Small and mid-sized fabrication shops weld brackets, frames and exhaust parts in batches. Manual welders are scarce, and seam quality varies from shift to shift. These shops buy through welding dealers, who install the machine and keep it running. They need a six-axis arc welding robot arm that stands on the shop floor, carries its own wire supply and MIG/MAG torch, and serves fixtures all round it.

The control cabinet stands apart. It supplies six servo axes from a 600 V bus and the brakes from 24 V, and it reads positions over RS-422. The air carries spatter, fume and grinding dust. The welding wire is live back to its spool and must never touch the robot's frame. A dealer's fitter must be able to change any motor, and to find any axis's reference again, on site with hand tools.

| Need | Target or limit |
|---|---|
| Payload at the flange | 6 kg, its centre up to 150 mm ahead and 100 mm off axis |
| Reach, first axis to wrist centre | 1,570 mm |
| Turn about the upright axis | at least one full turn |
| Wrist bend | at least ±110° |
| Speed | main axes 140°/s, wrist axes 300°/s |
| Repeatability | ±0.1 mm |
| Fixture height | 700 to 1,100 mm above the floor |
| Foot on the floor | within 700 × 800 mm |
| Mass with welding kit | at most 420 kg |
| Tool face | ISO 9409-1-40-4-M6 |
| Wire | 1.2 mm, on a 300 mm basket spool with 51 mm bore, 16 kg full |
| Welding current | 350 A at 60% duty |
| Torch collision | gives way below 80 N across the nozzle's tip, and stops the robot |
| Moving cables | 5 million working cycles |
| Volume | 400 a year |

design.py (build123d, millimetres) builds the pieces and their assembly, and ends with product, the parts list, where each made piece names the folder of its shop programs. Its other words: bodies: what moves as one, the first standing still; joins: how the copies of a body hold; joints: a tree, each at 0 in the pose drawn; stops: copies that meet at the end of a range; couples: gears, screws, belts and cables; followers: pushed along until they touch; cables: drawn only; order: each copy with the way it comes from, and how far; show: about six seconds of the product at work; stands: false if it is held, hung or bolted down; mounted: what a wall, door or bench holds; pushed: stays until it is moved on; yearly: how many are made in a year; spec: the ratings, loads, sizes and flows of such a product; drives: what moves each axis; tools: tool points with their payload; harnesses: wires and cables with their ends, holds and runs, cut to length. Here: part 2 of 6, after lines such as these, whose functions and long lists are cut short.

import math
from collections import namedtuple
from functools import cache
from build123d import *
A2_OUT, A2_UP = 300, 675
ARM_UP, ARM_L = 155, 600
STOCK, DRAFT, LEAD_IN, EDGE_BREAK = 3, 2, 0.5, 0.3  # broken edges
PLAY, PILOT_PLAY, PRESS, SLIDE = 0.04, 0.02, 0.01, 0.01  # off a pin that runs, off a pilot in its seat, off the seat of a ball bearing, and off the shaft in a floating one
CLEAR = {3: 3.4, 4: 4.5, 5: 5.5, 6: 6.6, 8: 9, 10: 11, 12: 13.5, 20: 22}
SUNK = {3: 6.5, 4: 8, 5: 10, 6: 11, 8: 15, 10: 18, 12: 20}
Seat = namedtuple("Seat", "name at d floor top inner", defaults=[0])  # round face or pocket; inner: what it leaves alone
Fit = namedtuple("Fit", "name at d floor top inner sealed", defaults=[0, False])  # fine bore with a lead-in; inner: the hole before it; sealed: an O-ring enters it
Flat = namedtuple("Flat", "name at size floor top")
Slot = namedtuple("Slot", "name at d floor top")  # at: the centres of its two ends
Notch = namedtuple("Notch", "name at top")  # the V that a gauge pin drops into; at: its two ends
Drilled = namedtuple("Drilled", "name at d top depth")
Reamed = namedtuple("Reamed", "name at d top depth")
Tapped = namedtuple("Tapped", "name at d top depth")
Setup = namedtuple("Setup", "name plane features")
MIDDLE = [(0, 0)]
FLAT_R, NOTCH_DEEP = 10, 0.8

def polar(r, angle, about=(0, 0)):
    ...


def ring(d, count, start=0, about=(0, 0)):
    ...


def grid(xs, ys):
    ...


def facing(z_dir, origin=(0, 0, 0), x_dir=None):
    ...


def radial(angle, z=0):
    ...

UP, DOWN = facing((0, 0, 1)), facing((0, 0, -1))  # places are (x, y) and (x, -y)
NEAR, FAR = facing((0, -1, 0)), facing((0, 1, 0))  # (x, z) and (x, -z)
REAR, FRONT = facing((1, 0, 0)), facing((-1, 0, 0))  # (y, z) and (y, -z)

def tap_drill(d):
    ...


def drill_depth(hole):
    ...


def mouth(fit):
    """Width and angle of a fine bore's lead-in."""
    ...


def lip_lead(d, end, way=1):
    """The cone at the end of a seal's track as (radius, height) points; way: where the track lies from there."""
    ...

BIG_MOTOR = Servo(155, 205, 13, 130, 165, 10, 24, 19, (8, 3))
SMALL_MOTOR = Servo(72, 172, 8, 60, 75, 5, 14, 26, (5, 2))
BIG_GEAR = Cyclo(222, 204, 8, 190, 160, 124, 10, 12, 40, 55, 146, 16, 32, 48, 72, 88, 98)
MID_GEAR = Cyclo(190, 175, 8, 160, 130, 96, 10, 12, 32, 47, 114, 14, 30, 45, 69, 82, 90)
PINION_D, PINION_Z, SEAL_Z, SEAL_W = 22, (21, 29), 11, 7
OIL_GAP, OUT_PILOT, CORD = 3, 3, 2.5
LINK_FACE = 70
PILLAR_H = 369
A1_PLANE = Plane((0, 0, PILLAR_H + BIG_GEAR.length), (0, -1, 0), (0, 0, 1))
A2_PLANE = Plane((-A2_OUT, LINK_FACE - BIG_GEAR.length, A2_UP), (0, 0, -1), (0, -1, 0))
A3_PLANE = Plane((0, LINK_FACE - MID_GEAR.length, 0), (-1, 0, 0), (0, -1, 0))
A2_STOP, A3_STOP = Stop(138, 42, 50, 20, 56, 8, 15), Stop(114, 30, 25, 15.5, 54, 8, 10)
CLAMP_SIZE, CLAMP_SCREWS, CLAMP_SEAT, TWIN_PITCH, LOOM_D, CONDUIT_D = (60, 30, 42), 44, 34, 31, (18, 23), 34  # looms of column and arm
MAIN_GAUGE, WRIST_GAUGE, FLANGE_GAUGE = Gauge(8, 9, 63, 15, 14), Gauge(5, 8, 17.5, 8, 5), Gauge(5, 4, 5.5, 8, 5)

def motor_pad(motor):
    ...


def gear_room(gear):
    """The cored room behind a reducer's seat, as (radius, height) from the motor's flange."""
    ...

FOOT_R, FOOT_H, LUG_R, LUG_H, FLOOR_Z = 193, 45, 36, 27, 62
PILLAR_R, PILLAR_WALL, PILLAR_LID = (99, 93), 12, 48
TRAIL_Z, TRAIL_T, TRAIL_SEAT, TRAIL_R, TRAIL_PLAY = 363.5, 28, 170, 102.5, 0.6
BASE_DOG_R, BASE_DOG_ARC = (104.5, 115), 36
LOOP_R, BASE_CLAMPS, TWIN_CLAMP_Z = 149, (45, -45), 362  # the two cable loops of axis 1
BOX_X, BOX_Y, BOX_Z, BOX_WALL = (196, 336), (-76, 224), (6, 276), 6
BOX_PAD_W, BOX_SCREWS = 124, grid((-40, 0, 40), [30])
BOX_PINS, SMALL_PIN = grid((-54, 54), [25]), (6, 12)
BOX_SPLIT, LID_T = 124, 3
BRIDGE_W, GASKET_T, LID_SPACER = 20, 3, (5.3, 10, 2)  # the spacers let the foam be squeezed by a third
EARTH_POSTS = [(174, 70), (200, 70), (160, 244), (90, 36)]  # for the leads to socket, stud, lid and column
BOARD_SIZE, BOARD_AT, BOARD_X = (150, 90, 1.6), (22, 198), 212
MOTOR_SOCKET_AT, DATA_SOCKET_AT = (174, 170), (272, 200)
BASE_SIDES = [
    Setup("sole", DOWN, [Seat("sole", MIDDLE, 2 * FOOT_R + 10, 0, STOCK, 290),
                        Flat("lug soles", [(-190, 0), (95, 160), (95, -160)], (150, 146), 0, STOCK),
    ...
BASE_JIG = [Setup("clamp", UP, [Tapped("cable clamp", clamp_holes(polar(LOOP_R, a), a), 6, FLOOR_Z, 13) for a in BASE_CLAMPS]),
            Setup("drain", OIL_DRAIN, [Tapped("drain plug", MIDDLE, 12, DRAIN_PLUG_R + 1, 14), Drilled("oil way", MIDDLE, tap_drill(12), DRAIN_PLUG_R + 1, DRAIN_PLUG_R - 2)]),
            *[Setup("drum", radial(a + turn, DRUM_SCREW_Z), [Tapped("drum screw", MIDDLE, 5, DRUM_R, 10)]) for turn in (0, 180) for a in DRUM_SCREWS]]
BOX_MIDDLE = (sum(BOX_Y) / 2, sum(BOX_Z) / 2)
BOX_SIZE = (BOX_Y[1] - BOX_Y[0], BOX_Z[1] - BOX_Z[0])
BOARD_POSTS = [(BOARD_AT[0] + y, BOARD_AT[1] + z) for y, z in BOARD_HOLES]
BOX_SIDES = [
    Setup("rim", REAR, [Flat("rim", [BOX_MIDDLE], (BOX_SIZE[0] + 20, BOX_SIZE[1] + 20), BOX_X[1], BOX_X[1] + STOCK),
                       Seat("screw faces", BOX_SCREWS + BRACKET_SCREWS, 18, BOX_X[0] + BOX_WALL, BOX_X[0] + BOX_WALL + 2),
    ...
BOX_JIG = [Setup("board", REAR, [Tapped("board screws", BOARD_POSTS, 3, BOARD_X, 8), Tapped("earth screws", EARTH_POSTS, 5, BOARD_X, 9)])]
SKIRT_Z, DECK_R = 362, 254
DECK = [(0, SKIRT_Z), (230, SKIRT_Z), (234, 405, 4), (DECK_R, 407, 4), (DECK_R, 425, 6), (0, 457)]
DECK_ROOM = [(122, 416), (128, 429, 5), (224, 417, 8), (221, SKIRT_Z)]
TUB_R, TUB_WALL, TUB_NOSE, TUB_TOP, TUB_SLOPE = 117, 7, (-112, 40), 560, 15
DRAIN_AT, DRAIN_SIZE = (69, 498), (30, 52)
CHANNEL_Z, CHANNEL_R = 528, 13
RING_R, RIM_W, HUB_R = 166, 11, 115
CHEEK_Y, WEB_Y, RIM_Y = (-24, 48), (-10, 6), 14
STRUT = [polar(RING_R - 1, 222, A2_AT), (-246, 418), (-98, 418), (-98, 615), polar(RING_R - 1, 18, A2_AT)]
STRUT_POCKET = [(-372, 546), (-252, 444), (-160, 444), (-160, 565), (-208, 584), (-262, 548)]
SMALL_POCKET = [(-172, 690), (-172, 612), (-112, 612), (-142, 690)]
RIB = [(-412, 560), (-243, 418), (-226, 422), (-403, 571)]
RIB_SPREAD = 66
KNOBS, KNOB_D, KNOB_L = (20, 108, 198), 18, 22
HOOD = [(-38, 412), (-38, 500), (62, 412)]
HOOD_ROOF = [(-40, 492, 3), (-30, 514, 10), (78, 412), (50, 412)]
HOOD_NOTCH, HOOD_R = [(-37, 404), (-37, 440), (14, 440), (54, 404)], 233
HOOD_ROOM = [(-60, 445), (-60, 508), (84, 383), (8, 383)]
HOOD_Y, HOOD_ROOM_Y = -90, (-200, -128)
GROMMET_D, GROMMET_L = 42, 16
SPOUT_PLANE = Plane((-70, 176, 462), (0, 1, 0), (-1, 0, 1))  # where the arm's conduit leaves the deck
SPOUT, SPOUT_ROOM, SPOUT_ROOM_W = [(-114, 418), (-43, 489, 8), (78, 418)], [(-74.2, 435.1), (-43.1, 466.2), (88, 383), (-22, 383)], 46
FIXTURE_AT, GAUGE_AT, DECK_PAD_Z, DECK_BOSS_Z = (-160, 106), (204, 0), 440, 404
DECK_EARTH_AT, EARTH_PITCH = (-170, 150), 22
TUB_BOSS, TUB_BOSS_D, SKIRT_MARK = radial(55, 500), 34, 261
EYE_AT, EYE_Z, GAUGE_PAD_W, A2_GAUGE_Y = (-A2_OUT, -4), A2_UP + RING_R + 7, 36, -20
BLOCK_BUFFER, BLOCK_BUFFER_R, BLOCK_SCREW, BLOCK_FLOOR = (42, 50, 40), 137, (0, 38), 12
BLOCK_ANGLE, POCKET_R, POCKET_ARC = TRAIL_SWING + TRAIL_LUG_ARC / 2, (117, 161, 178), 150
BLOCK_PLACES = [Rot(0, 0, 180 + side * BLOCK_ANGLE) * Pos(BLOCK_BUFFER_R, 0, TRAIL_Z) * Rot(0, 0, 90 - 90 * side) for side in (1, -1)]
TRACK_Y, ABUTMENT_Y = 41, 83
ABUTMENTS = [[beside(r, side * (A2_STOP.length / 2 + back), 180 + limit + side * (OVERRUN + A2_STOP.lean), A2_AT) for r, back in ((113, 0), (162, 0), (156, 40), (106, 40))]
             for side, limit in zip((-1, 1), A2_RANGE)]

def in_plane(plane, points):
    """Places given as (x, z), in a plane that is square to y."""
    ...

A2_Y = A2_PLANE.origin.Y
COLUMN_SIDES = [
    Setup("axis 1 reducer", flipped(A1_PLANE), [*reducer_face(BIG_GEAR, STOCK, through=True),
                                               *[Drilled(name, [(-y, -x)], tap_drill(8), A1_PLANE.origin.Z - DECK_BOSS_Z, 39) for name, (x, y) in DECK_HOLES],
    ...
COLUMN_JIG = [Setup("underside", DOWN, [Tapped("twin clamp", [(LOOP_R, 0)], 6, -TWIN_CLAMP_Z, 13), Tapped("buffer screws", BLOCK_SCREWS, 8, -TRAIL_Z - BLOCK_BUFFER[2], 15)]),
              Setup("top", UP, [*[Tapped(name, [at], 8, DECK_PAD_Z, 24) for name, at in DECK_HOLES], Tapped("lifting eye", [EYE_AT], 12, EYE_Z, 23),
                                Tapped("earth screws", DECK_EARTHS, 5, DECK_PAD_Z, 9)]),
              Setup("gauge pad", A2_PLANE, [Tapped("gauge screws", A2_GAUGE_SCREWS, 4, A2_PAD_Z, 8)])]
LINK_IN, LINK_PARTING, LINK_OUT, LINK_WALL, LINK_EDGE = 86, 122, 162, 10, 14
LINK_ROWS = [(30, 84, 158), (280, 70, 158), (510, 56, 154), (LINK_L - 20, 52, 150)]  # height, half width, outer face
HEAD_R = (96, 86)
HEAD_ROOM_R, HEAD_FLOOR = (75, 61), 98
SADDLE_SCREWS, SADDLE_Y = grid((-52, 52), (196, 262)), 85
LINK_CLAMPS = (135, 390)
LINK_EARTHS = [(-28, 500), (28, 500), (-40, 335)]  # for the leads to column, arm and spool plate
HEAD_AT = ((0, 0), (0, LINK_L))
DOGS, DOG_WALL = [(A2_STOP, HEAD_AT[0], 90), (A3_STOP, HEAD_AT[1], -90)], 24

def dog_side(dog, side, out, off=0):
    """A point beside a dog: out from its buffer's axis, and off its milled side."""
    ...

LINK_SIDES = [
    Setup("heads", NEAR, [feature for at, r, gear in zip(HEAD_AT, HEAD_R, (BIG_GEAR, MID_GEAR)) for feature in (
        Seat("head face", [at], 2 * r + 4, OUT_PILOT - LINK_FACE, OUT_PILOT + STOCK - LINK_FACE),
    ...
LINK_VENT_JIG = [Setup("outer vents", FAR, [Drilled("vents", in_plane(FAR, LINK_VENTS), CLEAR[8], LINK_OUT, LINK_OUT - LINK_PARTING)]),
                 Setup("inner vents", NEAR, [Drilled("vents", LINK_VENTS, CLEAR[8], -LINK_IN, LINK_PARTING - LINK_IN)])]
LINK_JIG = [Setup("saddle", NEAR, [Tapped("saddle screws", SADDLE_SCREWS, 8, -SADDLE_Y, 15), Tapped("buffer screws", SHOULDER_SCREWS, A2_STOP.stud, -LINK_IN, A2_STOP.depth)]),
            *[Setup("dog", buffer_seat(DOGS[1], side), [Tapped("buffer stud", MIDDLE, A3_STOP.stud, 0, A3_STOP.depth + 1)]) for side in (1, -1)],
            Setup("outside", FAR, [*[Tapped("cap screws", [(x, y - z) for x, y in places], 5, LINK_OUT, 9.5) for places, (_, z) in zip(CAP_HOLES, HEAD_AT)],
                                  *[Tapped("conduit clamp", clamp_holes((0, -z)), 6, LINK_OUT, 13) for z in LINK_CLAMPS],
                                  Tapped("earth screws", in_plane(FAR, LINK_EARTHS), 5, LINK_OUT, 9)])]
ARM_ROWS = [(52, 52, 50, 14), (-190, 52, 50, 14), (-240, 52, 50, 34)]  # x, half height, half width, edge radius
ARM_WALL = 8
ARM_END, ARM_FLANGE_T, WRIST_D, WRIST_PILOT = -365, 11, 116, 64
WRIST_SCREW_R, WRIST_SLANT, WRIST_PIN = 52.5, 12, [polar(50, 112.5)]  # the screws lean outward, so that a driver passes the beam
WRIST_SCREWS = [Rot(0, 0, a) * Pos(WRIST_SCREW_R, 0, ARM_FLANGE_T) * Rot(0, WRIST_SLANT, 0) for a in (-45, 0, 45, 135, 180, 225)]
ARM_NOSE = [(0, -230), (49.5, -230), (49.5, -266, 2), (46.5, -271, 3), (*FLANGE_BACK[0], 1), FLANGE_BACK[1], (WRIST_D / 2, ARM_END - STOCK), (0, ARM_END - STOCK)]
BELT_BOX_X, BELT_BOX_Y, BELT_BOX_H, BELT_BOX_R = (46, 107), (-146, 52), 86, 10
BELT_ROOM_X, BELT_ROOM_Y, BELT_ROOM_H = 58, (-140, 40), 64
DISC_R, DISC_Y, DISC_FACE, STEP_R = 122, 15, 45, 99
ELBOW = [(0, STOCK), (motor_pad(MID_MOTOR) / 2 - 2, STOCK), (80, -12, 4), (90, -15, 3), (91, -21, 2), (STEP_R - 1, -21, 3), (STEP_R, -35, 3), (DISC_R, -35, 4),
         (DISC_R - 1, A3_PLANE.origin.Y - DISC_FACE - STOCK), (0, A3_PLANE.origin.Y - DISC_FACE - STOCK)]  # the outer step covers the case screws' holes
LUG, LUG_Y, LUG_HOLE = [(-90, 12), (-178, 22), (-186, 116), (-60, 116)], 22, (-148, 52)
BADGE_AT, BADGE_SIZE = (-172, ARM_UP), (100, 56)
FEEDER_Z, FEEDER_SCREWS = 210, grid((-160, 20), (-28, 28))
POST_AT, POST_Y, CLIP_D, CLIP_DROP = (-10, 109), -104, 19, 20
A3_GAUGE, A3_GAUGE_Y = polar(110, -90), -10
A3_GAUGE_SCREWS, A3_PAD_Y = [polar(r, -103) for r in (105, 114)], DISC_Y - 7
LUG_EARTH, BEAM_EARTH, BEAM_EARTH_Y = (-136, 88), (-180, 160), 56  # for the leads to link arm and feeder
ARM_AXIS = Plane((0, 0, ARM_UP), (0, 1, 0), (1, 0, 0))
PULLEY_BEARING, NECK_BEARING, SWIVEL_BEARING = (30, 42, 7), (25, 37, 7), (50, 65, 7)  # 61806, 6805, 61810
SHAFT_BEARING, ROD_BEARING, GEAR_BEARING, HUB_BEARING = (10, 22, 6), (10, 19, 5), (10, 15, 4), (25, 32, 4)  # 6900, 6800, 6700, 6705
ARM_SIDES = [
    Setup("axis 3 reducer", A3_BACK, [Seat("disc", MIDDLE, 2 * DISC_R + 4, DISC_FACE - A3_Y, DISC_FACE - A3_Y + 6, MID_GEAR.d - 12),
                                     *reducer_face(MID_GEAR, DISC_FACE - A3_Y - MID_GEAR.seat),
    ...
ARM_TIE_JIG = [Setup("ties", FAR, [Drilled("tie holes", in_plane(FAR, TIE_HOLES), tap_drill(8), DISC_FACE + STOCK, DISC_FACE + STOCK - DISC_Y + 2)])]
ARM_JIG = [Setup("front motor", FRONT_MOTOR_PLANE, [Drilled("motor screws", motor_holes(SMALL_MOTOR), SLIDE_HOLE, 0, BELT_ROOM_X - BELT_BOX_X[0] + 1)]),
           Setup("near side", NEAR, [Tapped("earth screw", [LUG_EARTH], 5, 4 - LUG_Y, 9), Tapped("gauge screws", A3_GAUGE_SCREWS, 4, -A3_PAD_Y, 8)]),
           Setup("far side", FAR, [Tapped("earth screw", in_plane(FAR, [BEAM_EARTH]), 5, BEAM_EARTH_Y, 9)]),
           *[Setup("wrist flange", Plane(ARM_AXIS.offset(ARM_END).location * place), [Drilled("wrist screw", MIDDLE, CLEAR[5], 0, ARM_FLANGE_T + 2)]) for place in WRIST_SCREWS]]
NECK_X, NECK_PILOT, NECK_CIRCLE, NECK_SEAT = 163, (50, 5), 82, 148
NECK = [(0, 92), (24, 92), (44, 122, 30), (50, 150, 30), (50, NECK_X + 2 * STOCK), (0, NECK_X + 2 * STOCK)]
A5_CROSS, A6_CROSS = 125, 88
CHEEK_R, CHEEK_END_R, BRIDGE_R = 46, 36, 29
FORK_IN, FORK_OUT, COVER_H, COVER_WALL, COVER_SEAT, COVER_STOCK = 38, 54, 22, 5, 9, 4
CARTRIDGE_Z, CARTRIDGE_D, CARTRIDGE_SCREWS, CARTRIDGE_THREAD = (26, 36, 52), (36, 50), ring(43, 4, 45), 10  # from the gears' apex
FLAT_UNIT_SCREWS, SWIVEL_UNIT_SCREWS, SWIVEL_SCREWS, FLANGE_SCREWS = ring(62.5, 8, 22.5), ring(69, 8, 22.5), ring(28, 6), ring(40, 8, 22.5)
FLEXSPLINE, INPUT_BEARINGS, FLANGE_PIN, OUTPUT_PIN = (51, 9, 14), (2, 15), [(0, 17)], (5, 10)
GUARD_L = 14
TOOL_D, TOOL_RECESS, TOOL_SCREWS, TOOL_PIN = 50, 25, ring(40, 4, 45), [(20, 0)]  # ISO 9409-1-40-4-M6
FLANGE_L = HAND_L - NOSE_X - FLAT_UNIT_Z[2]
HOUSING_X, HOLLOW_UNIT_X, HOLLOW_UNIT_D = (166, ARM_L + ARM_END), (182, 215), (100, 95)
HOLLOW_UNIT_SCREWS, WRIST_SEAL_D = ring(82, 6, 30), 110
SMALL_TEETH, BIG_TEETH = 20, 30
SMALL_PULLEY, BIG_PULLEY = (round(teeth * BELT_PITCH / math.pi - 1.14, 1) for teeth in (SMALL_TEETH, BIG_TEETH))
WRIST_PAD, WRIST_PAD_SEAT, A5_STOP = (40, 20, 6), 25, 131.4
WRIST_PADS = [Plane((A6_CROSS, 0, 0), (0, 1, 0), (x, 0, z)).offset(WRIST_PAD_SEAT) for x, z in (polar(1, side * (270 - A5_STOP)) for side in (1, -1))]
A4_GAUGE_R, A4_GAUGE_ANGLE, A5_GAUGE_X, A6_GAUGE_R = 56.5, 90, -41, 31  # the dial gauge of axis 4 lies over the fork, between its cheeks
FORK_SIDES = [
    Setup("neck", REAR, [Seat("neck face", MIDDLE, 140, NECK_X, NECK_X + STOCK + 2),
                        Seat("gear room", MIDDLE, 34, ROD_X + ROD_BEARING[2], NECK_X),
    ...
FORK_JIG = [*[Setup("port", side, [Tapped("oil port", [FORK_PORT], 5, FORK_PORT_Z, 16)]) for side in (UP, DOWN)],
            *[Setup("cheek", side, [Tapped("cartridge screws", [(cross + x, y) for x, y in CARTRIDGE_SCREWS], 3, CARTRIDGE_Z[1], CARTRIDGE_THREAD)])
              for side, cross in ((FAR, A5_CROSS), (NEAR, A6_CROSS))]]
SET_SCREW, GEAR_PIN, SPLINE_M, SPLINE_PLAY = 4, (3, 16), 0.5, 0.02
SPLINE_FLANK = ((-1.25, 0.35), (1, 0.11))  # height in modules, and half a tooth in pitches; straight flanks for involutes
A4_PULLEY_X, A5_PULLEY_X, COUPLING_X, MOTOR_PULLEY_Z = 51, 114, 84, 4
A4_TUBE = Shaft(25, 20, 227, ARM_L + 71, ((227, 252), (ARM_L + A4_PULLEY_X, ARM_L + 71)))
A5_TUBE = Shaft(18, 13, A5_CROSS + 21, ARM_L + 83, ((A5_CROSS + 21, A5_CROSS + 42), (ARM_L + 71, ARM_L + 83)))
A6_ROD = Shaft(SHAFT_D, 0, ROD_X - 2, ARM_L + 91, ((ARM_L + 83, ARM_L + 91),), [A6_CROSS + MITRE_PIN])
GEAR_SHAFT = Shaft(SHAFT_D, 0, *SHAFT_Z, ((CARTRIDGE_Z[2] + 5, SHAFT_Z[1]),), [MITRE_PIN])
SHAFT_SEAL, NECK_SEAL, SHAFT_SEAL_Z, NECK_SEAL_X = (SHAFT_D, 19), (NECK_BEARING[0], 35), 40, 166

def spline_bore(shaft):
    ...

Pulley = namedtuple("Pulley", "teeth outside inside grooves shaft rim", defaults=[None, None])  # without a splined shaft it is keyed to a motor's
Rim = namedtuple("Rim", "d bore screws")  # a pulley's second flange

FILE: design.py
SMALL_RIM, BIG_RIM, RIM_T = Rim(35, CLEAR[4], []), Rim(51, 30.5, ring(38, 2, 90)), 1
MOTOR_PULLEY_L, PULLEY_SCREW = 25.5, 6
WRIST_END_PLAY = 0.3  # a wrist pulley's rim seats on the shaft's end, so that its screw never loads the bearings
HUB_END_PLAY = 0.2  # the two big pulleys hold each other in their seats through the hub bearing
MOTOR_PULLEY = Pulley(SMALL_TEETH, [(SMALL_RIM.d, 0, 1.5), (SMALL_PULLEY, 1.5, MOTOR_PULLEY_L)], [(SMALL_MOTOR.shaft, 0, MOTOR_PULLEY_L)], 12)
A5_MOTOR_PULLEY = Pulley(BIG_TEETH, [(28, 0, 12), (BIG_PULLEY, 12, MOTOR_PULLEY_L)], MOTOR_PULLEY.inside, 11.5)
WRIST_PULLEY = Pulley(SMALL_TEETH, [(13, WRIST_END_PLAY, 3), (SMALL_RIM.d, 3, 4.5), (SMALL_PULLEY, 4.5, 14.8)], [(spline_bore(GEAR_SHAFT), WRIST_END_PLAY, 14.8)], 5, GEAR_SHAFT)
BIG_PULLEY_BODY = [(33, 7, 12.5), (BIG_RIM.d, 12.5, 14), (BIG_PULLEY, 14, 24.5)]
A4_PULLEY = Pulley(BIG_TEETH, [(PULLEY_BEARING[0] + PRESS, -7, 7), *BIG_PULLEY_BODY],
                   [(A4_TUBE.d + 0.5, -7, 0), (spline_bore(A4_TUBE), 0, 20), (29, 20, 20.5), (HUB_BEARING[1] - PRESS, 20.5, 24.5)], 15, A4_TUBE, BIG_RIM)
NOSE_SHOULDER, NOSE_END = A5_PULLEY_X - A4_PULLEY_X - A4_PULLEY.inside[-1][2] - HUB_END_PLAY, 42  # the axis 5 pulley's nose slides into the hub bearing
A5_PULLEY = Pulley(BIG_TEETH, [(PULLEY_BEARING[0] + PRESS, 0, 7), *BIG_PULLEY_BODY, (30, 24.5, 37), (27, 37, NOSE_SHOULDER), (HUB_BEARING[0] - SLIDE, NOSE_SHOULDER, NOSE_END)],
                   [(25, 0, 31), (spline_bore(A5_TUBE), 31, NOSE_END)], 15, A5_TUBE, BIG_RIM)
COUPLING_OUT, COUPLING_IN, COUPLING_SCREW = [(23, 0, 26)], [(spline_bore(A6_ROD), 0, 8), (SMALL_MOTOR.shaft, 8, 26)], 20
COUPLING_SIDES = [Setup("key slot", radial(0), [Slot("key slot", [(9, 0), (29, 0)], SMALL_MOTOR.key[0], 6, COUPLING_OUT[0][0] / 2)])]
CARTRIDGE_OUT = [(CARTRIDGE_D[0], *CARTRIDGE_Z[:2]), (CARTRIDGE_D[1] + PRESS, *CARTRIDGE_Z[1:])]
BEARING_WASHER = (3.2, 9, 0.8)  # DIN 9021 M3: two keep the swivel bearing on its seat
CARTRIDGE_SEATS = (CARTRIDGE_Z[0], CARTRIDGE_Z[2] - SHAFT_BEARING[2])
CARTRIDGE_IN = [(SHAFT_BEARING[1] - PRESS, CARTRIDGE_Z[0], CARTRIDGE_Z[0] + SHAFT_BEARING[2]), (SHAFT_SEAL[1], CARTRIDGE_Z[0] + SHAFT_BEARING[2], CARTRIDGE_SEATS[1]),
                (SHAFT_BEARING[1] - PRESS, CARTRIDGE_SEATS[1], CARTRIDGE_Z[2])]
CARTRIDGE_SIDES = [Setup("flange", UP, [Drilled("screws", CARTRIDGE_SCREWS, CLEAR[3], CARTRIDGE_Z[2], 16.5)])]
HOUSING_OUT = [(WRIST_D, *HOUSING_X), (WRIST_PILOT, HOUSING_X[1], HOUSING_X[1] + 5)]
HOUSING_IN = [(WRIST_SEAL_D, HOUSING_X[0], HOUSING_X[0] + SEAL_W), (HOLLOW_UNIT_D[0], HOUSING_X[0] + SEAL_W, HOLLOW_UNIT_X[1]), (44, HOLLOW_UNIT_X[1], HOUSING_X[1] + 5)]
HOUSING_SIDES = [Setup("rear face", UP, [Seat("counterbores", HOLLOW_UNIT_SCREWS, SUNK[5], HOUSING_X[1] - 5.5, HOUSING_X[1]),
                                         Drilled("unit screws", HOLLOW_UNIT_SCREWS, CLEAR[5], HOUSING_X[1] - 5.5, 15),
                                         Reamed("wrist pin", WRIST_PIN, SMALL_PIN[0], HOUSING_X[1], SMALL_PIN[1] / 2)]),
                 Setup("front face", DOWN, [Notch("reference notch", [polar(A4_GAUGE_R + out, -A4_GAUGE_ANGLE) for out in (-4, 4)], -HOUSING_X[0])])]
HOUSING_JIG = [Setup("rear face", Plane(Pos(0, 0, HOUSING_X[1]) * place), [Tapped("wrist screw", MIDDLE, 5, 0.5 - ARM_FLANGE_T, 11)]) for place in WRIST_SCREWS]
GUARD_OUT, GUARD_IN = [(72, 0, GUARD_L)], [(TOOL_D + 1, 0, GUARD_L)]
GUARD_SIDES = [Setup("front", UP, [Seat("counterbores", FLAT_UNIT_SCREWS, SUNK[3], GUARD_L - 4, GUARD_L),
                                   Drilled("screws", FLAT_UNIT_SCREWS, CLEAR[3], GUARD_L - 4, GUARD_L - 3.5)]),
               Setup("gauge", radial(90, GUARD_L / 2), [Seat("gauge seat", MIDDLE, 9, A6_GAUGE_R, 36), Tapped("gauge", MIDDLE, FLANGE_GAUGE.d, A6_GAUGE_R, 8)])]
FLANGE_SPIGOT = 12
FLANGE_OUT = [(FLANGE_SPIGOT, -2.5, 0), (TOOL_D, 0, FLANGE_L)]
FLANGE_SIDES = [Setup("tool face", UP, [Fit("tool pilot", MIDDLE, TOOL_RECESS, FLANGE_L - 6, FLANGE_L),
                                        Seat("counterbores", FLANGE_SCREWS, 6, FLANGE_L - 8, FLANGE_L),
                                        Drilled("output screws", FLANGE_SCREWS, CLEAR[3], FLANGE_L - 8, FLANGE_L - 7.5),
                                        Tapped("tool screws", TOOL_SCREWS, 6, FLANGE_L, 12),
                                        Reamed("dowel", TOOL_PIN, 6, FLANGE_L, 7),
                                        Reamed("output pin", FLANGE_PIN, OUTPUT_PIN[0], FLANGE_L, FLANGE_L + 1)]),
                Setup("rim", radial(90), [Notch("reference notch", [(-2, 0), (FLANGE_L + 2, 0)], TOOL_D / 2)])]

# ---------------------------------------------------------------- wire feeder, on the arm
FEEDER_X, FEEDER_Y, FEEDER_TOP = (-135, 300), (-165, 55), 476
FEEDER_NOSE = [(-76, FEEDER_TOP - 6), (FEEDER_X[0], 367), (FEEDER_X[0], 250), (-128, 222)]
DECK_T, CHASSIS_T, COVER_T = 10, 2, 2
FEEDER_MID, FLOOR_TOP = sum(FEEDER_Y) / 2, FEEDER_Z + DECK_T + CHASSIS_T
CHASSIS_W, COVER_W = FEEDER_Y[1] - FEEDER_Y[0] - 8, (FEEDER_Y[1] - FEEDER_Y[0]) / 2 - 0.5
LIP_Z = FEEDER_TOP - COVER_T
CHASSIS = [(-42, LIP_Z), (-73, LIP_Z), (-131, 367), (-131, FEEDER_Z + DECK_T), (298, FEEDER_Z + DECK_T), (298, LIP_Z), (267, LIP_Z)]
COVER_SCREW_X, COVER_SCREW_IN = (-53, 278), (30, 90)
COVER_SCREWS = grid(COVER_SCREW_X, [FEEDER_Y[1] - inset for inset in COVER_SCREW_IN])
APRON, APRON_SCREWS, DECK_EDGE = [(-60, 222), (-60, 207), (220, 207), (220, 222)], grid((-40, 200), [FEEDER_Z + DECK_T / 2]), FEEDER_Y[1] - COVER_T
HINGE_X, HINGE_UP, KNUCKLE_D, LEAF_W, LEAF_T = (-30, 255), 4.75, 9, 28, 2
HINGE_SCREWS = {side: grid((-5, 112.5, 230), [FEEDER_MID + 18 * side]) for side in (1, -1)}  # in the cover, in the door
CLINCH_HOLE, CLINCH_BODY = {4: 5.4, 5: 6.4}, {4: 7.9, 5: 8.7}
LATCH_AT, LATCH_CUT, LATCH_TRAVEL = (85, 258), 40, 8
KEEPER, KEEPER_L = [*grid([FEEDER_Y[0] + COVER_T + 0.5], (FLOOR_TOP + 12, FLOOR_TOP)), (-132, FLOOR_TOP)], 50
KEEPER_SCREWS = grid((LATCH_AT[0] - 15, LATCH_AT[0] + 15), [-141])
WIRE_Y, WIRE_Z, SUPPLY_Z, BULKHEAD_D = -50, 335, 272, 32
FEEDER_DECK = [(-188, -150), (264, -150), (264, WIRE_Y - 28), (356, WIRE_Y - 28), (356, WIRE_Y + 28), (264, WIRE_Y + 28), (264, DECK_EDGE), (-188, DECK_EDGE)]
CHASSIS_SCREWS, DRIVE_SCREWS, VALVE_SCREWS = grid((-105, 240), (-130, 30)), grid((-60, 60), (-110, -75)), grid((130, 180), [-115])
FLOOR_SCREWS = CHASSIS_SCREWS + DRIVE_SCREWS + VALVE_SCREWS + KEEPER_SCREWS
ROLL_D, ROLL_TEETH, GUIDE_TUBE = 40, 20, (2, 4.9, 75)
# The wire is live back to the spool: its drive stands on a plate and bushes, its nipples sit in bushes, and the spool on a plastic hub
DRIVE_FOOT, DRIVE_AT, INSULATOR_T = (150, 100, 8), (0, -72), 5
DRIVE_BUSH, NIPPLE_BUSH, COLLAR_T = (6.2, 9, 12, 16), (12, 16, 0.9, 26), 2  # bore, shank, its length, collar
DRIVE_Z = FLOOR_TOP + INSULATOR_T
CHASSIS_EARTH = (25, 250)
CONTROL_AT, CONTROL_D, FITTING_D = (10, SUPPLY_Z), 20, 12
FITTINGS_AT = [grid((WIRE_Y, -2, 28), [292]), [(WIRE_Y, 378), *grid((-2, 28), [312])]]  # blow-out air and the two coolant lines: in the front wall, in the rear wall
DECK_POCKETS = [((132, -15), (185, 90)), ((-45, -15), (90, 90))]
ROLLS = grid([0], (WIRE_Z - ROLL_D / 2, WIRE_Z + ROLL_D / 2))
HOSE_BLOCK, HOSE_BLOCK_X, HOSE_BLOCK_SCREWS = (50, 40, 50), 305, grid([330], (WIRE_Y - 19, WIRE_Y + 19))
HOSE_ARM_D, HOSE_ARM_WALL, HOSE_ARM_LEGS, HOSE_ARM_BEND, HOSE_ARM_R, HOSE_ARM_HOLE = 25, 2.5, (70, 60), 50, 90, 16
HOSE_D, BOWDEN_D, SADDLE_UP, SADDLE_EYE, SADDLE_ARC_R = 36, 12, 24, 57, 190
DECK_SIDES = [Setup("top", UP, [Seat("counterbores", FEEDER_SCREWS, SUNK[8], 4.5, DECK_T),
                                *[Flat("pocket", [at], size, 4, DECK_T) for at, size in DECK_POCKETS],
                                Drilled("arm screws", FEEDER_SCREWS, CLEAR[8], 4.5, 5),
                                Drilled("hose arm screws", HOSE_BLOCK_SCREWS, CLEAR[6], DECK_T, DECK_T + 0.5),
                                Tapped("feeder screws", FLOOR_SCREWS, 6, DECK_T, DECK_T + 2)])]
DECK_JIG = [Setup("edge", FAR, [Tapped("cover screws", [(x, -DECK_T / 2) for x, _ in APRON_SCREWS], 5, DECK_EDGE, 10)])]
HOSE_ARM_SCREWS = grid([0], (12, 38))
HOSE_BLOCK_JIG = [Setup("bore", UP, [Reamed("tube", MIDDLE, HOSE_ARM_D, HOSE_BLOCK[2], HOSE_BLOCK[2] + 1)]),
                  Setup("top", FAR, [Tapped("screws", [(y - WIRE_Y, HOSE_BLOCK_X - x) for x, y in HOSE_BLOCK_SCREWS], 6, HOSE_BLOCK[1] / 2, 12)]),
                  Setup("underside", NEAR, [Tapped("clamp screws", HOSE_ARM_SCREWS, 6, HOSE_BLOCK[1] / 2, 10)])]

# ---------------------------------------------------------------- spool carrier, on the link arm
SADDLE_Z, SADDLE_T, SADDLE_HALF, SADDLE_WING, SPOOL_PLATE_Y, SPOOL_PLATE_T = (178, 278), 4, 86, 124, 204, 6
SADDLE = [(-SADDLE_WING, SPOOL_PLATE_Y - SADDLE_T), (-SADDLE_HALF, SPOOL_PLATE_Y - SADDLE_T), (-SADDLE_HALF, SADDLE_Y - SADDLE_T),
          (SADDLE_HALF, SADDLE_Y - SADDLE_T), (SADDLE_HALF, SPOOL_PLATE_Y - SADDLE_T), (SADDLE_WING, SPOOL_PLATE_Y - SADDLE_T)]
WING_SCREWS = grid((-110, 110), (194, 262))
SPOOL_PLATE = [(-SADDLE_WING, SADDLE_Z[0]), (-70, 164), (70, 164), (SADDLE_WING, SADDLE_Z[0]), (168, 208), (160, 258), (SADDLE_WING, SADDLE_Z[1]), (-SADDLE_WING, SADDLE_Z[1])]
SPOOL_AT, SPOOL_D, SPOOL_W, SPOOL_HUB, SPOOL_OFF = (0, 192), 300, 98, 51, 28  # ISO 544 BS 300
HUB_SCREWS, AXLE_FOOT = ring(96, 2), 6
PLATE_EARTH = (-45, 255)  # on the side away from the spool
GUIDE_AT, GUIDE_RISE, GUIDE = (132, 226), 12, (50, 30, 138)
GUIDE_SCREWS = grid((-15, 15), [16])
GUIDE_PLANE = Plane((GUIDE_AT[0], SPOOL_PLATE_Y - GUIDE[1] / 2, GUIDE_AT[1])).rotated((0, 90 - GUIDE_RISE, 0))
GUIDE_HOLES = [tuple(GUIDE_PLANE.from_local_coords((x, 0, z)))[::2] for x, z in GUIDE_SCREWS]
WIRE_EYE_AT = (0, GUIDE[1] / 2 + SPOOL_PLATE_T + SPOOL_OFF + SPOOL_W / 2)  # in the spool's middle plane
WIRE_EYE_T, WIRE_EYE_SCREWS, NIPPLE_HOLE = 6, grid((-15, 15), [0]), NIPPLE_BUSH[1] + 0.2
WIRE_EYE = [(-25, -15), (25, -15), (25, 15), (15, WIRE_EYE_AT[1] + 15), (-15, WIRE_EYE_AT[1] + 15), (-25, 15)]
GUIDE_JIG = [Setup("end", UP, [Tapped("eye screws", WIRE_EYE_SCREWS, 6, GUIDE[2], 13)]),
             Setup("side", FAR, [Tapped("screws", [(x, -z) for x, z in GUIDE_SCREWS], 6, GUIDE[1] / 2, 13)])]
SPOOL_PLATE_JIG = [Setup("face", UP, [Tapped("saddle screws", WING_SCREWS, 6, SPOOL_PLATE_T, SPOOL_PLATE_T + 2),
                                      Tapped("hub screws", [(x, SPOOL_AT[1]) for x, _ in HUB_SCREWS], 6, SPOOL_PLATE_T, SPOOL_PLATE_T + 2),
                                      Tapped("earth screw", [PLATE_EARTH], 5, SPOOL_PLATE_T, SPOOL_PLATE_T + 2)])]

# ---------------------------------------------------------------- torch, about the wrist centre
SENSOR_D, SENSOR_L = 70, 55
# The sensor's head is a bell, sprung onto a ball on its base. At 10 Nm, or about 55 N at the nozzle, it tips and opens its contact
SENSOR_FOOT, SENSOR_BALL, SENSOR_PIVOT, SENSOR_GAP, SENSOR_TIP = (54, 10), 24, 25, 4, 5
TORCH_TILT, TORCH_D, NECK_BEND, NECK_START, NECK_L = 11, 28, 10, 18, 162
SLEEVE_D, TORCH_SHOULDER, TORCH_KEY = 32, -38, (5, 4)  # the torch is seated and keyed in an insulating sleeve, and that in the holder
TORCH_PLANE = Plane((-138, 0, 92), (0, 0, -1), (-1, 0, 0)).rotated((0, -TORCH_TILT, 0))
HOLDER_T, HOLDER_R, HOLDER_FOOT, HOLDER_SLIT, HOLDER_SCREWS, HOLDER_PINCH = 22, 22, 54, 3, grid((-27, 27), [0]), -28
HOLDER = [(HOLDER_FOOT, -33, 2), (HOLDER_FOOT, 33, 2), (HOLDER_FOOT - 8, 33, 2), (HOLDER_FOOT - 8, 12, 7), (14, 12, 0), (14, -12, 0),
          (HOLDER_FOOT - 8, -12, 7), (HOLDER_FOOT - 8, -33, 2)]
HOLDER_JIG = [Setup("foot", REAR, [Drilled("screws", HOLDER_SCREWS, CLEAR[5], HOLDER_FOOT, 8.5)]),
              Setup("ear", NEAR, [Tapped("pinch screw", [(HOLDER_PINCH, 0)], 5, 9, 20), Drilled("clearance", [(HOLDER_PINCH, 0)], CLEAR[5], 9, 8)])]


# ================================================================ features
def outline(points, plane=Plane.XY, r=0):
    """A closed sketch through points (x, y) or (x, y, corner radius)."""
    with BuildSketch() as sketch:
        corners = [p[:2] for p in points]
        area = sum(a[0] * b[1] - a[1] * b[0] for a, b in zip(corners, corners[1:] + corners[:1]))
        Polygon(*(corners if area > 0 else corners[::-1]), align=None)
        for p in points:
            if radius := (p[2] if len(p) > 2 else r):
                fillet(sketch.vertices().sort_by_distance((*p[:2], 0))[0], radius)
    return plane * sketch.sketch


def pear(r0, r1, length, plane=Plane.XY):
    """Two circles, at 0 and at length along x, joined by their tangents."""
    angle = math.degrees(math.acos((r0 - r1) / length))
    with BuildSketch() as sketch:
        with BuildLine():
            ThreePointArc(polar(r0, angle), (-r0, 0), polar(r0, -angle))
            Line(polar(r0, -angle), polar(r1, -angle, (length, 0)))
            ThreePointArc(polar(r1, -angle, (length, 0)), (length + r1, 0), polar(r1, angle, (length, 0)))
            Line(polar(r1, angle, (length, 0)), polar(r0, angle))
        make_face()
    return plane * sketch.sketch


def oblong(size, at=(0, 0), r=0, plane=Plane.XY):
    return outline([(at[0] + i * size[0] / 2, at[1] + j * size[1] / 2) for i, j in ((-1, -1), (1, -1), (1, 1), (-1, 1))], plane, r)


def crowned(half, y0, y1, parting, r, plane):
    """A box section whose sides lean in from the parting."""
    lean = math.tan(math.radians(DRAFT))
    a, b = half - lean * (parting - y0), half - lean * (y1 - parting)
    return outline([(-a, y0, r), (a, y0, r), (half, parting), (b, y1, r), (-b, y1, r), (-half, parting)], plane)


def turned(profile, plane=Plane.XY, mode=Mode.ADD):
    """Revolves (radius, height) points about the plane's z."""
    revolve(outline(profile, Plane(plane.origin, plane.x_dir, -plane.y_dir)), Axis(plane.origin, plane.z_dir), mode=mode)


def rounds(d, z0, z1, at=MIDDLE, plane=Plane.XY, mode=Mode.ADD, inner=0, taper=0):
    with BuildSketch() as sketch:
        with Locations(*at):
            Circle(d / 2)
            if inner:
                Circle(inner / 2, mode=Mode.SUBTRACT)
    extrude(plane.offset(z0) * sketch.sketch, z1 - z0, taper=taper, mode=mode)


def holes(d, z0, z1, at=MIDDLE, plane=Plane.XY, inner=0):
    rounds(d, z0, z1, at, plane, Mode.SUBTRACT, inner)


def block(size, z0, z1, at=(0, 0), r=0, plane=Plane.XY, mode=Mode.ADD, taper=0):
    extrude(oblong(size, at, r, plane.offset(z0)), z1 - z0, taper=taper, mode=mode)


def hexagon(across, z0, z1, plane=Plane.XY, mode=Mode.ADD):
    extrude(outline(ring(across / math.cos(math.pi / 6), 6), plane.offset(z0)), z1 - z0, mode=mode)


def notch_section(top=0):
    return [(0, top - NOTCH_DEEP), (NOTCH_DEEP + 0.2, top + 0.2), (-NOTCH_DEEP - 0.2, top + 0.2)]


def teeth_outline(module, teeth, flank, play=0):
    sides = [*[(height, -half) for height, half in flank], *flank[::-1]]
    return [polar(module * (teeth / 2 + height) + play, 360 * (k + half) / teeth) for k in range(teeth) for height, half in sides]


def spline_teeth(shaft):
    return round(shaft.d / SPLINE_M) - 2


def spline(shaft, play=SPLINE_PLAY):
    return teeth_outline(SPLINE_M, spline_teeth(shaft), SPLINE_FLANK, play)


def splined_hole(shaft, z0, z1, gap=SPLINE_PLAY):
    extrude(outline(spline(shaft, SPLINE_PLAY + gap), Plane.XY.offset(z0)), z1 - z0, mode=Mode.SUBTRACT)


def keyway(motor):
    wide, high = motor.key
    return corners(0, -wide / 2, motor.shaft / 2 + high + 0.3, wide / 2)


def fan(r, angle, middle=0):
    """A wedge about the origin that reaches well beyond r."""
    return [(0, 0), *[polar(2 * r, middle + angle * k / 4) for k in (-2, -1, 0, 1, 2)]]


def segment(r0, r1, angle, middle=0, z=0):
    with BuildSketch() as sketch:
        Circle(r1)
        Circle(r0, mode=Mode.SUBTRACT)
        add(outline(fan(r1, angle, middle)), mode=Mode.INTERSECT)
    return Pos(0, 0, z) * sketch.sketch


def cutter(f):
    """The room that one machined feature takes."""
    with BuildPart() as room:
        if isinstance(f, (Slot, Notch)):
            run, length = Plane((*f.at[0], f.top), Vector(f.at[1]) - Vector(f.at[0])), math.dist(*f.at)
            if isinstance(f, Slot):
                extrude(pear(f.d / 2, f.d / 2, length, run.offset(0.5)), f.floor - f.top - 0.5)
            else:
                extrude(outline(notch_section(), Plane(run.origin, run.y_dir, run.x_dir)), length)
        elif isinstance(f, Flat):
            block(f.size, f.floor, f.top + 0.5, r=FLAT_R)
        elif isinstance(f, Seat):
            rounds(f.d, f.floor, f.top + 0.5, inner=f.inner)
        elif isinstance(f, Fit):
            wide, slope = mouth(f)[0], math.tan(math.radians(mouth(f)[1]))
            turned([(0, f.floor), (f.d / 2, f.floor), (f.d / 2, f.top - wide / slope), (f.d / 2 + wide + 0.1 * slope, f.top + 0.1), (0, f.top + 0.1)])
        else:
            r, end = f.d / 2, f.top - f.depth
            core, deep = {Drilled: (r, end), Reamed: (r - 0.1, end - 2)}.get(type(f)) or (tap_drill(f.d) / 2, f.top - drill_depth(f))
            steps = [] if core == r else [(core, end), (core, deep)]
            turned([(0, f.top + 0.3), (r, f.top + 0.3), (r, end), *steps, (0, deep - core * math.tan(math.radians(31)))])
    return room.part


def machine(setups):
    """Cuts the faces, seats and holes of each side."""
    for side in setups:
        add([side.plane * Pos(*at) * room for f in side.features for room in [cutter(f)] for at in (MIDDLE if isinstance(f, (Slot, Notch)) else f.at)], mode=Mode.SUBTRACT)


def turns(path):
    """The angle by which a path turns left at each inner point."""
    ways = [math.atan2(b[1] - a[1], b[0] - a[0]) for a, b in zip(path, path[1:])]
    return [(math.degrees(b - a) + 180) % 360 - 180 for a, b in zip(ways, ways[1:])]


def folded(path, thickness, radius, plane):
    """The section of a bent sheet that lies left of the path."""
    right, left = [], []
    for k, (p, turn) in enumerate(zip(path, [0, *turns(path), 0])):
        a, b = (path[k - 1], p) if k else (p, path[1])
        way = math.degrees(math.atan2(b[1] - a[1], b[0] - a[0]))
        right.append((*p, turn and radius + thickness * (turn > 0)))
        left.append((*polar(thickness / math.cos(math.radians(turn / 2)), way + 90 + turn / 2, p), turn and radius + thickness * (turn < 0)))
    return outline(right + left[::-1], plane)

def steps(*rows):
    """(radius, height) points of a turned face, from rows (diameter, from, to)."""
    return [(d / 2, z) for d, z0, z1 in rows for z in (z0, z1)]


def broken(outside, inside, by=0.3):
    """Both faces of a turned piece, with the four edges at its ends chamfered."""
    return [[(face[0][0] + way * by, face[0][1]), (face[0][0], face[0][1] + by), *face[1:-1], (face[-1][0], face[-1][1] - by), (face[-1][0] + way * by, face[-1][1])]
            for face, way in ((outside, -1), (inside, 1))]


def sleeve(faces, plane=Plane.XY):
    turned(faces[0] + faces[1][::-1], plane)


def lead_in(d, end, way=1):
    turned([*lip_lead(d, end, way), (d / 2 + 1, end)], mode=Mode.SUBTRACT)


def set_screw_hole(z, r, angle=180):
    holes(SET_SCREW, 0, r + 1, plane=radial(angle, z))


# ================================================================ castings
@cache
def base_pattern():
    with BuildPart() as base:
        top = PILLAR_H + OUT_PILOT + STOCK
        turned([(0, -STOCK), (FOOT_R + 1, -STOCK), (FOOT_R - 1, FLOOR_Z, 4), (PILLAR_R[0], FLOOR_Z, 12), (PILLAR_R[1], top), (0, top)])
        half = BASE_DOG_ARC / 2 - 0.3  # at its top; the draft brings it to size at the ring's seat
        dog = [polar(88, -half), *[polar(BASE_DOG_R[1] - 0.5, half * k / 2) for k in range(-2, 3)], polar(88, half), (88, 0)]
        extrude(outline(dog, DOWN.offset(0.5 - TRAIL_Z - TRAIL_T)), TRAIL_Z + TRAIL_T - FLOOR_Z, taper=-1.1)  # the stop dog, on a rib down the pillar
        for angle in (60, 180, 300):
            lug = Plane((0, 0, -STOCK), (*polar(1, angle), 0))
            extrude(pear(78, LUG_R, 78, lug.shift_origin(lug.from_local_coords((140, 0, 0)))), LUG_H + STOCK + 2, taper=5)
            for y in (-31, 31):  # ribs beside each bolt
                rib = Plane(lug.from_local_coords((0, y, STOCK)), lug.x_dir, -lug.y_dir)
                extrude(outline([(170, 20), (226, 20), (225, 31, 3), (196, FOOT_H - 1, 6), (170, FOOT_H - 1)], rib), 4, both=True)
        block((60, BOX_PAD_W), -STOCK, FOOT_H + STOCK, (BOX_X[0] + STOCK + 2 - 30, 0), 5, taper=DRAFT)
    return base.part


@cache
def base_core():
    with BuildPart() as core:
        r0, r1 = (r - PILLAR_WALL for r in PILLAR_R)
        turned([(0, -60), (146, -60), (150, -STOCK), (147, FLOOR_Z - 20, 8), (r0, FLOOR_Z - 20, 20), (r1, PILLAR_H - PILLAR_LID, 10), (0, PILLAR_H - PILLAR_LID)])
    return core.part


def make_base():
    with BuildPart() as base:
        add(base_pattern())
        add(base_core(), mode=Mode.SUBTRACT)
        machine(BASE_SIDES + BASE_JIG)
    return base.part


@cache
def connection_box_pattern():
    with BuildPart() as box:
        rim, floor = BOX_X[1] + STOCK, BOX_X[0] + BOX_WALL + 2
        block(BOX_SIZE, rim, BOX_X[0] - STOCK, BOX_MIDDLE, 9, REAR, taper=1.2)
        block((16, 124), rim, DATA_SOCKET_AT[0] - 26, (BOX_Y[0] + 4, DATA_SOCKET_AT[1]), 4, REAR, taper=1.2)
        block((BOX_SIZE[0] - 2 * BOX_WALL, BOX_SIZE[1] - 2 * BOX_WALL), rim, floor, BOX_MIDDLE, 8, REAR, Mode.SUBTRACT, 1.2)
        for (y, wide), z in grid(((BOX_Y[0] + 11, 13), (BOX_SPLIT, 32), (BOX_Y[1] - 11, 13)), (BOX_Z[0] + 11, BOX_Z[1] - 11)):
            loft([oblong((wide, 13), (y, z), 4, REAR.offset(rim)),
                  oblong((wide + 7, 20), (y + (4 if y < 0 else -4 if wide < 20 else 0), z + (4 if z < BOX_MIDDLE[1] else -4)), 4, REAR.offset(floor - 1))])
        rounds(13, floor, BOARD_X + 2, BOARD_POSTS, REAR, taper=8)
        rounds(16, floor, BOARD_X + 2, EARTH_POSTS, REAR, taper=8)
        block((BRIDGE_W, BOX_SIZE[1] - 2 * BOX_WALL), rim, BOX_X[1] - 5, (BOX_SPLIT, BOX_MIDDLE[1]), plane=REAR)  # the bridge under the lids' joint
    return box.part


def make_connection_box():
    with BuildPart() as box:
        add(connection_box_pattern())
        machine(BOX_SIDES + BOX_JIG)
    return box.part


def tub(inset, z0, z1, mode=Mode.ADD):
    extrude(pear(TUB_R - inset, TUB_NOSE[1] - inset, -TUB_NOSE[0], Plane((0, 0, z0), (-1, 0, 0))), z1 - z0, mode=mode)


def hood(section, side, r, trim=Mode.INTERSECT):
    """A section drawn from the tub out to the deck's edge."""
    with BuildPart() as drawn:
        extrude(outline(section, side.offset(-HOOD_Y)), DECK_R)
        rounds(2 * r, SKIRT_Z, TUB_TOP, mode=trim)
    return drawn.part


@cache
def column_cheek():
    """The ring of axis 2 on its strut."""
    centre = facing((0, -1, 0), (-A2_OUT, 0, A2_UP), (0, 0, -1))
    front, back = -CHEEK_Y[0], -(A2_Y + BIG_GEAR.seat + STOCK)
    with BuildPart() as strut:
        extrude(outline(STRUT, NEAR, 8), front - 0.5, taper=DRAFT)
        extrude(outline(STRUT, NEAR, 8), -CHEEK_Y[1], taper=DRAFT)
        turned([(0, -TRACK_Y), (RING_R - 2, -TRACK_Y), (RING_R + 2, -60), (0, -60)], centre, Mode.SUBTRACT)  # the track of the buffers
        turned([(0, 40), (HUB_R - 6, 40), (HUB_R - 6, back + 4), (HUB_R + 3, back + 4), (HUB_R + 5, -60), (0, -60)], centre, Mode.SUBTRACT)
        for pocket in (STRUT_POCKET, SMALL_POCKET):
            extrude(outline(pocket, NEAR.offset(front), 9), -WEB_Y[0] - front, taper=12, mode=Mode.SUBTRACT)
        extrude(outline(STRUT_POCKET, NEAR.offset(-CHEEK_Y[1]), 9), CHEEK_Y[1] - WEB_Y[1], taper=4, mode=Mode.SUBTRACT)
    with BuildPart() as rib:  # the front rib spreads toward the deck
        extrude(outline(RIB, NEAR), RIB_SPREAD, both=True, taper=DRAFT)
        extrude(outline([(-RIB_SPREAD, 410), (RIB_SPREAD, 410), (front - 6, 575), (6 - front, 575)], REAR), -450, mode=Mode.INTERSECT)
    with BuildPart() as cheek:
        pad, inner = motor_pad(BIG_MOTOR) / 2, RING_R - RIM_W
        turned([(0, STOCK - A2_Y), (pad - 2, STOCK - A2_Y), (pad - 1, front + 1), (HUB_R - 1, front + 1, 5), (HUB_R, -WEB_Y[0], 4), (inner - 1, -WEB_Y[0], 4),
                (inner, front, 3), (RING_R - 1, front, 5), (RING_R, 0), (RING_R - 0.6, -RIM_Y, 4), (inner, -RIM_Y, 3), (inner - 1, -WEB_Y[1], 3),
                (HUB_R + 2, -WEB_Y[1], 4), (HUB_R + 1, back), (0, back)], centre)
        add([strut.part, rib.part])
        pad = [(-A2_OUT + side * (GAUGE_PAD_W / 2 + flare), z) for side, flare, z in ((-1, 0, A2_UP + HUB_R + 7), (1, 0, A2_UP + HUB_R + 7), (1, 3, EYE_Z + STOCK), (-1, 3, EYE_Z + STOCK))]
        for depth in (front - 1, 0.5 - RIM_Y):  # the pad of gauge and lifting eye
            extrude(outline(pad, NEAR, 3), depth, taper=DRAFT)
        for points in ABUTMENTS:
            extrude(outline(points, NEAR.offset(-A2_STOP.face), 3), A2_STOP.face - ABUTMENT_Y, taper=1.1)
            extrude(outline(points, NEAR.offset(-A2_STOP.face), 3), A2_STOP.face, taper=-1.1)
        for angle in KNOBS:
            x, z = polar(1, angle)
            turned([(0, RING_R - 6), (KNOB_D / 2 + 1, RING_R - 6), (KNOB_D / 2 - 1, RING_R + KNOB_L, 7), (0, RING_R + KNOB_L)], Plane(centre.origin, (0, 1, 0), (x, 0, z)))
    return cheek.part


@cache
def column_pattern():
    with BuildPart() as wall:
        tub(0, 430, 620)
        split(bisect_by=Plane((0, 0, TUB_TOP)).rotated((0, TUB_SLOPE, 0)), keep=Keep.BOTTOM)
        fillet(wall.faces().sort_by(lambda f: f.normal_at().Z)[-1].edges(), 3)
    hoods = [hood(HOOD, NEAR, HOOD_R + 0.5), hood(HOOD_ROOF, NEAR, DECK_R - 0.5), hood([(x, -z, *r) for x, z, *r in SPOUT], FAR, HOOD_R)]
    with BuildPart() as column:
        turned(DECK)
        add(hood(HOOD_NOTCH, NEAR, HOOD_R, Mode.SUBTRACT), mode=Mode.SUBTRACT)
        add([wall.part, *hoods, column_cheek()])
        channel = Plane((0, -100, CHANNEL_Z), (0, 1, 0), (1, 0, 0))  # the oil channel along the tub
        extrude(outline([(-CHANNEL_R - 6, -CHANNEL_R, 11), (40, -CHANNEL_R - 4), (40, CHANNEL_R + 4), (-CHANNEL_R - 6, CHANNEL_R, 11)], channel.offset(-78)), 122)
        block((44, 26), 420, DECK_PAD_Z, GAUGE_AT, 8)
        rounds(26, 420, DECK_PAD_Z, [FIXTURE_AT])
        block((20, EARTH_PITCH + 20), 420, DECK_PAD_Z + 2, DECK_EARTH_AT, 9)
        turned([(0, TUB_R - TUB_WALL), (TUB_BOSS_D / 2 + 2, TUB_R - TUB_WALL), (TUB_BOSS_D / 2, TUB_R + 5, 3), (0, TUB_R + 5)], TUB_BOSS)
    return column.part


@cache
def column_cores():
    z = A1_PLANE.origin.Z
    wide, long, high = BLOCK_BUFFER
    with BuildPart() as pocket:  # the wall and abutments round the buffers of axis 1
        extrude(segment(POCKET_R[0], POCKET_R[2], POCKET_ARC, 180, SKIRT_Z), 435 - SKIRT_Z)
        extrude(segment(100, POCKET_R[1], 2 * BLOCK_ANGLE + 4, 180, TRAIL_Z + high), -50, mode=Mode.SUBTRACT)
        for place in BLOCK_PLACES:
            inward = math.copysign(10, place.position.Y)
            block((wide + 26, long), -5, high, (inward, long / 2), plane=Plane(place), mode=Mode.SUBTRACT)
    with BuildPart() as under:
        turned([*[(p[0], p[1] + z, *p[2:]) for p in gear_room(BIG_GEAR)], *DECK_ROOM, (221, SKIRT_Z - 10), (0, SKIRT_Z - 10)])
        add(pocket.part, mode=Mode.SUBTRACT)
        extrude(outline(HOOD_ROOM, NEAR.offset(-HOOD_ROOM_Y[1])), HOOD_ROOM_Y[1] - HOOD_ROOM_Y[0])
        extrude(outline(SPOUT_ROOM, NEAR.offset(-SPOUT_PLANE.origin.Y)), SPOUT_ROOM_W / 2, both=True)
        rounds(GROMMET_D, -GROMMET_L - 5, 20, plane=SPOUT_PLANE)
        block((44, 20), TWIN_CLAMP_Z, 435, (LOOP_R, 0), 5, mode=Mode.SUBTRACT)
        holes(36, DECK_BOSS_Z, 435, [FIXTURE_AT])
    with BuildPart() as well:
        turned([(0, z + STOCK), (TUB_R - TUB_WALL, z + STOCK, 4), (TUB_R - TUB_WALL, 650), (0, 650)])
        block(DRAIN_SIZE, 40, 105, DRAIN_AT, 14, NEAR, taper=DRAFT)
    return [under.part, well.part]


@cache
def column_pocket():
    with BuildPart() as pocket:
        turned([*gear_room(BIG_GEAR), (BIG_GEAR.pilot / 2, -90), (0, -90)], A2_PLANE)
    return pocket.part


def make_column():
    with BuildPart() as column:
        add(column_pattern())
        add([*column_cores(), column_pocket()], mode=Mode.SUBTRACT)
        machine(COLUMN_SIDES + COLUMN_JIG)
    return column.part


def link_beam(wall):
    loft([crowned(half - wall, LINK_IN + wall, out - wall, LINK_PARTING, LINK_EDGE - wall / 2, Plane.XY.offset(z)) for z, half, out in LINK_ROWS])


@cache
def link_arm_pattern():
    with BuildPart() as link:
        link_beam(0)
        face, back = LINK_FACE - OUT_PILOT - STOCK, LINK_OUT + STOCK
        for (x, z), r in zip(HEAD_AT, HEAD_R):
            turned([(0, face), (r - 3, face), (r, LINK_PARTING), (r - 2, back), (0, back)], facing((0, 1, 0), (x, 0, z)))
        for dog in DOGS:
            reach = dog[0].d / 2 + 1
            points = [dog_side(dog, side, out, 2) for side, out in ((1, -reach), (1, reach), (-1, reach), (-1, -reach))]
            extrude(outline(points, NEAR.offset(-LINK_IN - 2), 2), LINK_IN + 2 - dog[0].face + STOCK, taper=1.1)
        rounds(22, -LINK_IN - 4, STOCK - SADDLE_Y, SADDLE_SCREWS, NEAR, taper=5)
        for z in LINK_CLAMPS:
            block((CLAMP_SIZE[0] + 8, CLAMP_SIZE[1] + 6), 150, back, (0, -z), 6, FAR, taper=5)
        rounds(18, 150, back, in_plane(FAR, LINK_EARTHS), FAR, taper=5)
    return link.part


@cache
def link_arm_core():
    with BuildPart() as core:
        link_beam(LINK_WALL)
        for stop, about, angle in DOGS:  # the wall is thick behind the dogs
            block((200, stop.d + 50), -LINK_IN - DOG_WALL, -LINK_IN, polar(stop.r - 10, angle, about), plane=NEAR, mode=Mode.SUBTRACT)
        for (x, z), r in zip(HEAD_AT, HEAD_ROOM_R):
            plane = facing((0, 1, 0), (x, 0, z))
            holes(2 * r + 20, LINK_IN, HEAD_FLOOR + 6, plane=plane)
            turned([(0, HEAD_FLOOR), (r, HEAD_FLOOR, 2), (r, LINK_OUT + STOCK), (r - 4, LINK_OUT + 50), (0, LINK_OUT + 50)], plane)
    return core.part


def make_link_arm():
    with BuildPart() as link:
        add(link_arm_pattern())
        add(link_arm_core(), mode=Mode.SUBTRACT)
        machine(LINK_VENT_JIG + LINK_SIDES + LINK_JIG)
    return link.part


def arm_beam(wall, rear):
    """The forearm's box or its hollow, which ends one wall short of the front."""
    loft([crowned(high - wall, wall - wide, wide - wall, 0, r - wall / 2, Plane((min(max(x, ARM_ROWS[-1][0] + wall), rear), 0, ARM_UP), (0, 0, 1), (-1, 0, 0)))
          for x, high, wide, r in ARM_ROWS], ruled=True)


@cache
def arm_pattern():
    with BuildPart() as belt_box:
        for y in BELT_BOX_Y:
            block((BELT_BOX_X[1] - BELT_BOX_X[0] + 10, BELT_BOX_H + 6), 0, -y, (sum(BELT_BOX_X) / 2, ARM_UP), plane=NEAR, taper=1.1)
        fillet([e for k in (0, -1) for e in belt_box.edges().filter_by(Axis.X).group_by(Axis.Y)[k]], BELT_BOX_R)
    with BuildPart() as arm:
        arm_beam(0, BELT_ROOM_X)
        turned(ARM_NOSE, ARM_AXIS)
        add(belt_box.part)
        turned(ELBOW, A3_PLANE)
        extrude(NEAR * segment(STEP_R - 6, DISC_R - 1, 40, -90, -DISC_Y - 6), DISC_Y + 6 - A3_PAD_Y, taper=5)  # the pad round the gauge
        rounds(22, -DISC_Y - 6, 2 - A3_GAUGE_Y, [A3_GAUGE], NEAR, taper=DRAFT)
        extrude(outline([(-92, 30), (74, 30), (56, 116), (-120, 116)], NEAR.offset(-40), 8), 46, taper=DRAFT)  # the web from the elbow to the beam
        extrude(outline(LUG, NEAR.offset(-LUG_Y - GROMMET_L), 8), GROMMET_L, taper=DRAFT)
        block(BADGE_SIZE, 40, 53, BADGE_AT, 5, NEAR, taper=5)
        for x in (-160, 20):
            extrude(oblong((30, 28), (x, FEEDER_Z - 10), 3, NEAR), 40, both=True, taper=1.5)
        rounds(16, -LUG_Y - 1, 6 - LUG_Y, [LUG_EARTH], NEAR, taper=5)
        rounds(18, 45, BEAM_EARTH_Y + 2, in_plane(FAR, [BEAM_EARTH]), FAR, taper=5)
        block((19, 15), 0, -POST_Y, POST_AT, 4, NEAR, taper=1.1)  # post for the cable clip
    return arm.part


@cache
def arm_core():
    with BuildPart() as core:
        arm_beam(ARM_WALL, 36)
        turned([(0, 60), (16, 60), (16, 30), (38, 30), (38, ARM_END + 26, 6), (29, ARM_END + 16), (29, ARM_END - 20), (0, ARM_END - 20)], ARM_AXIS)
        block((BELT_ROOM_Y[1] - BELT_ROOM_Y[0], BELT_ROOM_H), BELT_ROOM_X, BELT_BOX_X[1] + 20, (sum(BELT_ROOM_Y) / 2, 0), 5, ARM_AXIS)
        for x in (-160, 20):
            block((26, 100), FEEDER_Z - 26, FEEDER_Z, (x, 0), mode=Mode.SUBTRACT)
        holes(2 * DISC_R + 20, -60, -34, plane=NEAR)
    return core.part


@cache
def arm_pocket():
    with BuildPart() as pocket:
        r, z = MID_GEAR.d / 2 - STOCK, -MID_GEAR.seat - STOCK
        turned([*gear_room(MID_GEAR), (r, z), (r + 2, -75), (0, -75)], A3_PLANE)
    return pocket.part


def make_arm():
    with BuildPart() as arm:
        add(arm_pattern())
        add([arm_core(), arm_pocket()], mode=Mode.SUBTRACT)
        machine(ARM_TIE_JIG + ARM_SIDES + ARM_JIG)
    return arm.part


@cache
def fork_pattern():
    wide = FORK_OUT + STOCK + 1
    with BuildPart() as plan:
        extrude(outline([(-60, -wide), (112, -wide, 30), (NECK_X - 1, -38), (NECK_X - 1, wide), (-60, wide)]), 60, both=True, taper=1.5)
    with BuildPart() as window:
        extrude(oblong((200, 2 * FORK_IN)), 60, both=True, taper=-1.2)
    with BuildPart() as fork:
        extrude(pear(CHEEK_R, CHEEK_END_R, A5_CROSS, NEAR.offset(-30)), -40)
        extrude(pear(CHEEK_R, CHEEK_END_R, A6_CROSS, NEAR.offset(30)), 40)
        add(window.part.moved(Pos(50, 0)), mode=Mode.SUBTRACT)
        extrude(pear(BRIDGE_R, CHEEK_END_R - 2, A5_CROSS - A6_CROSS, NEAR.shift_origin((A6_CROSS, 0, 0))), 70, both=True)
        add(plan.part, mode=Mode.INTERSECT)
        turned(NECK, REAR)
        block((30, 17), 0, A4_GAUGE_R + 7, (NECK_SEAT + 12, 0), 2, taper=1.5)  # the ear of the axis 4 gauge
        for plane in WRIST_PADS:
            block((WRIST_PAD[0] + 4, 50), 0, 10, plane=plane, mode=Mode.SUBTRACT, taper=-10)
        extrude(oblong((2 * (NECK_X + STOCK + 1), 200)), 70, both=True, taper=1.5, mode=Mode.INTERSECT)
    return fork.part


@cache
def fork_cores():
    with BuildPart() as gears:
        rounds(28, A6_CROSS - 10, NECK_X + 15, plane=REAR)
        rounds(30, 8, FORK_OUT + 15, [(A5_CROSS, 0)], FAR)
        rounds(30, 8, FORK_OUT + 15, [(A6_CROSS, 0)], NEAR)
    with BuildPart() as eyes:
        rounds(50, -FORK_OUT - 15, FORK_OUT + 15, plane=NEAR)
    return [gears.part, eyes.part]


def make_fork():
    with BuildPart() as fork:
        add(fork_pattern())
        add(fork_cores(), mode=Mode.SUBTRACT)
        machine(FORK_SIDES + FORK_JIG)
    return fork.part
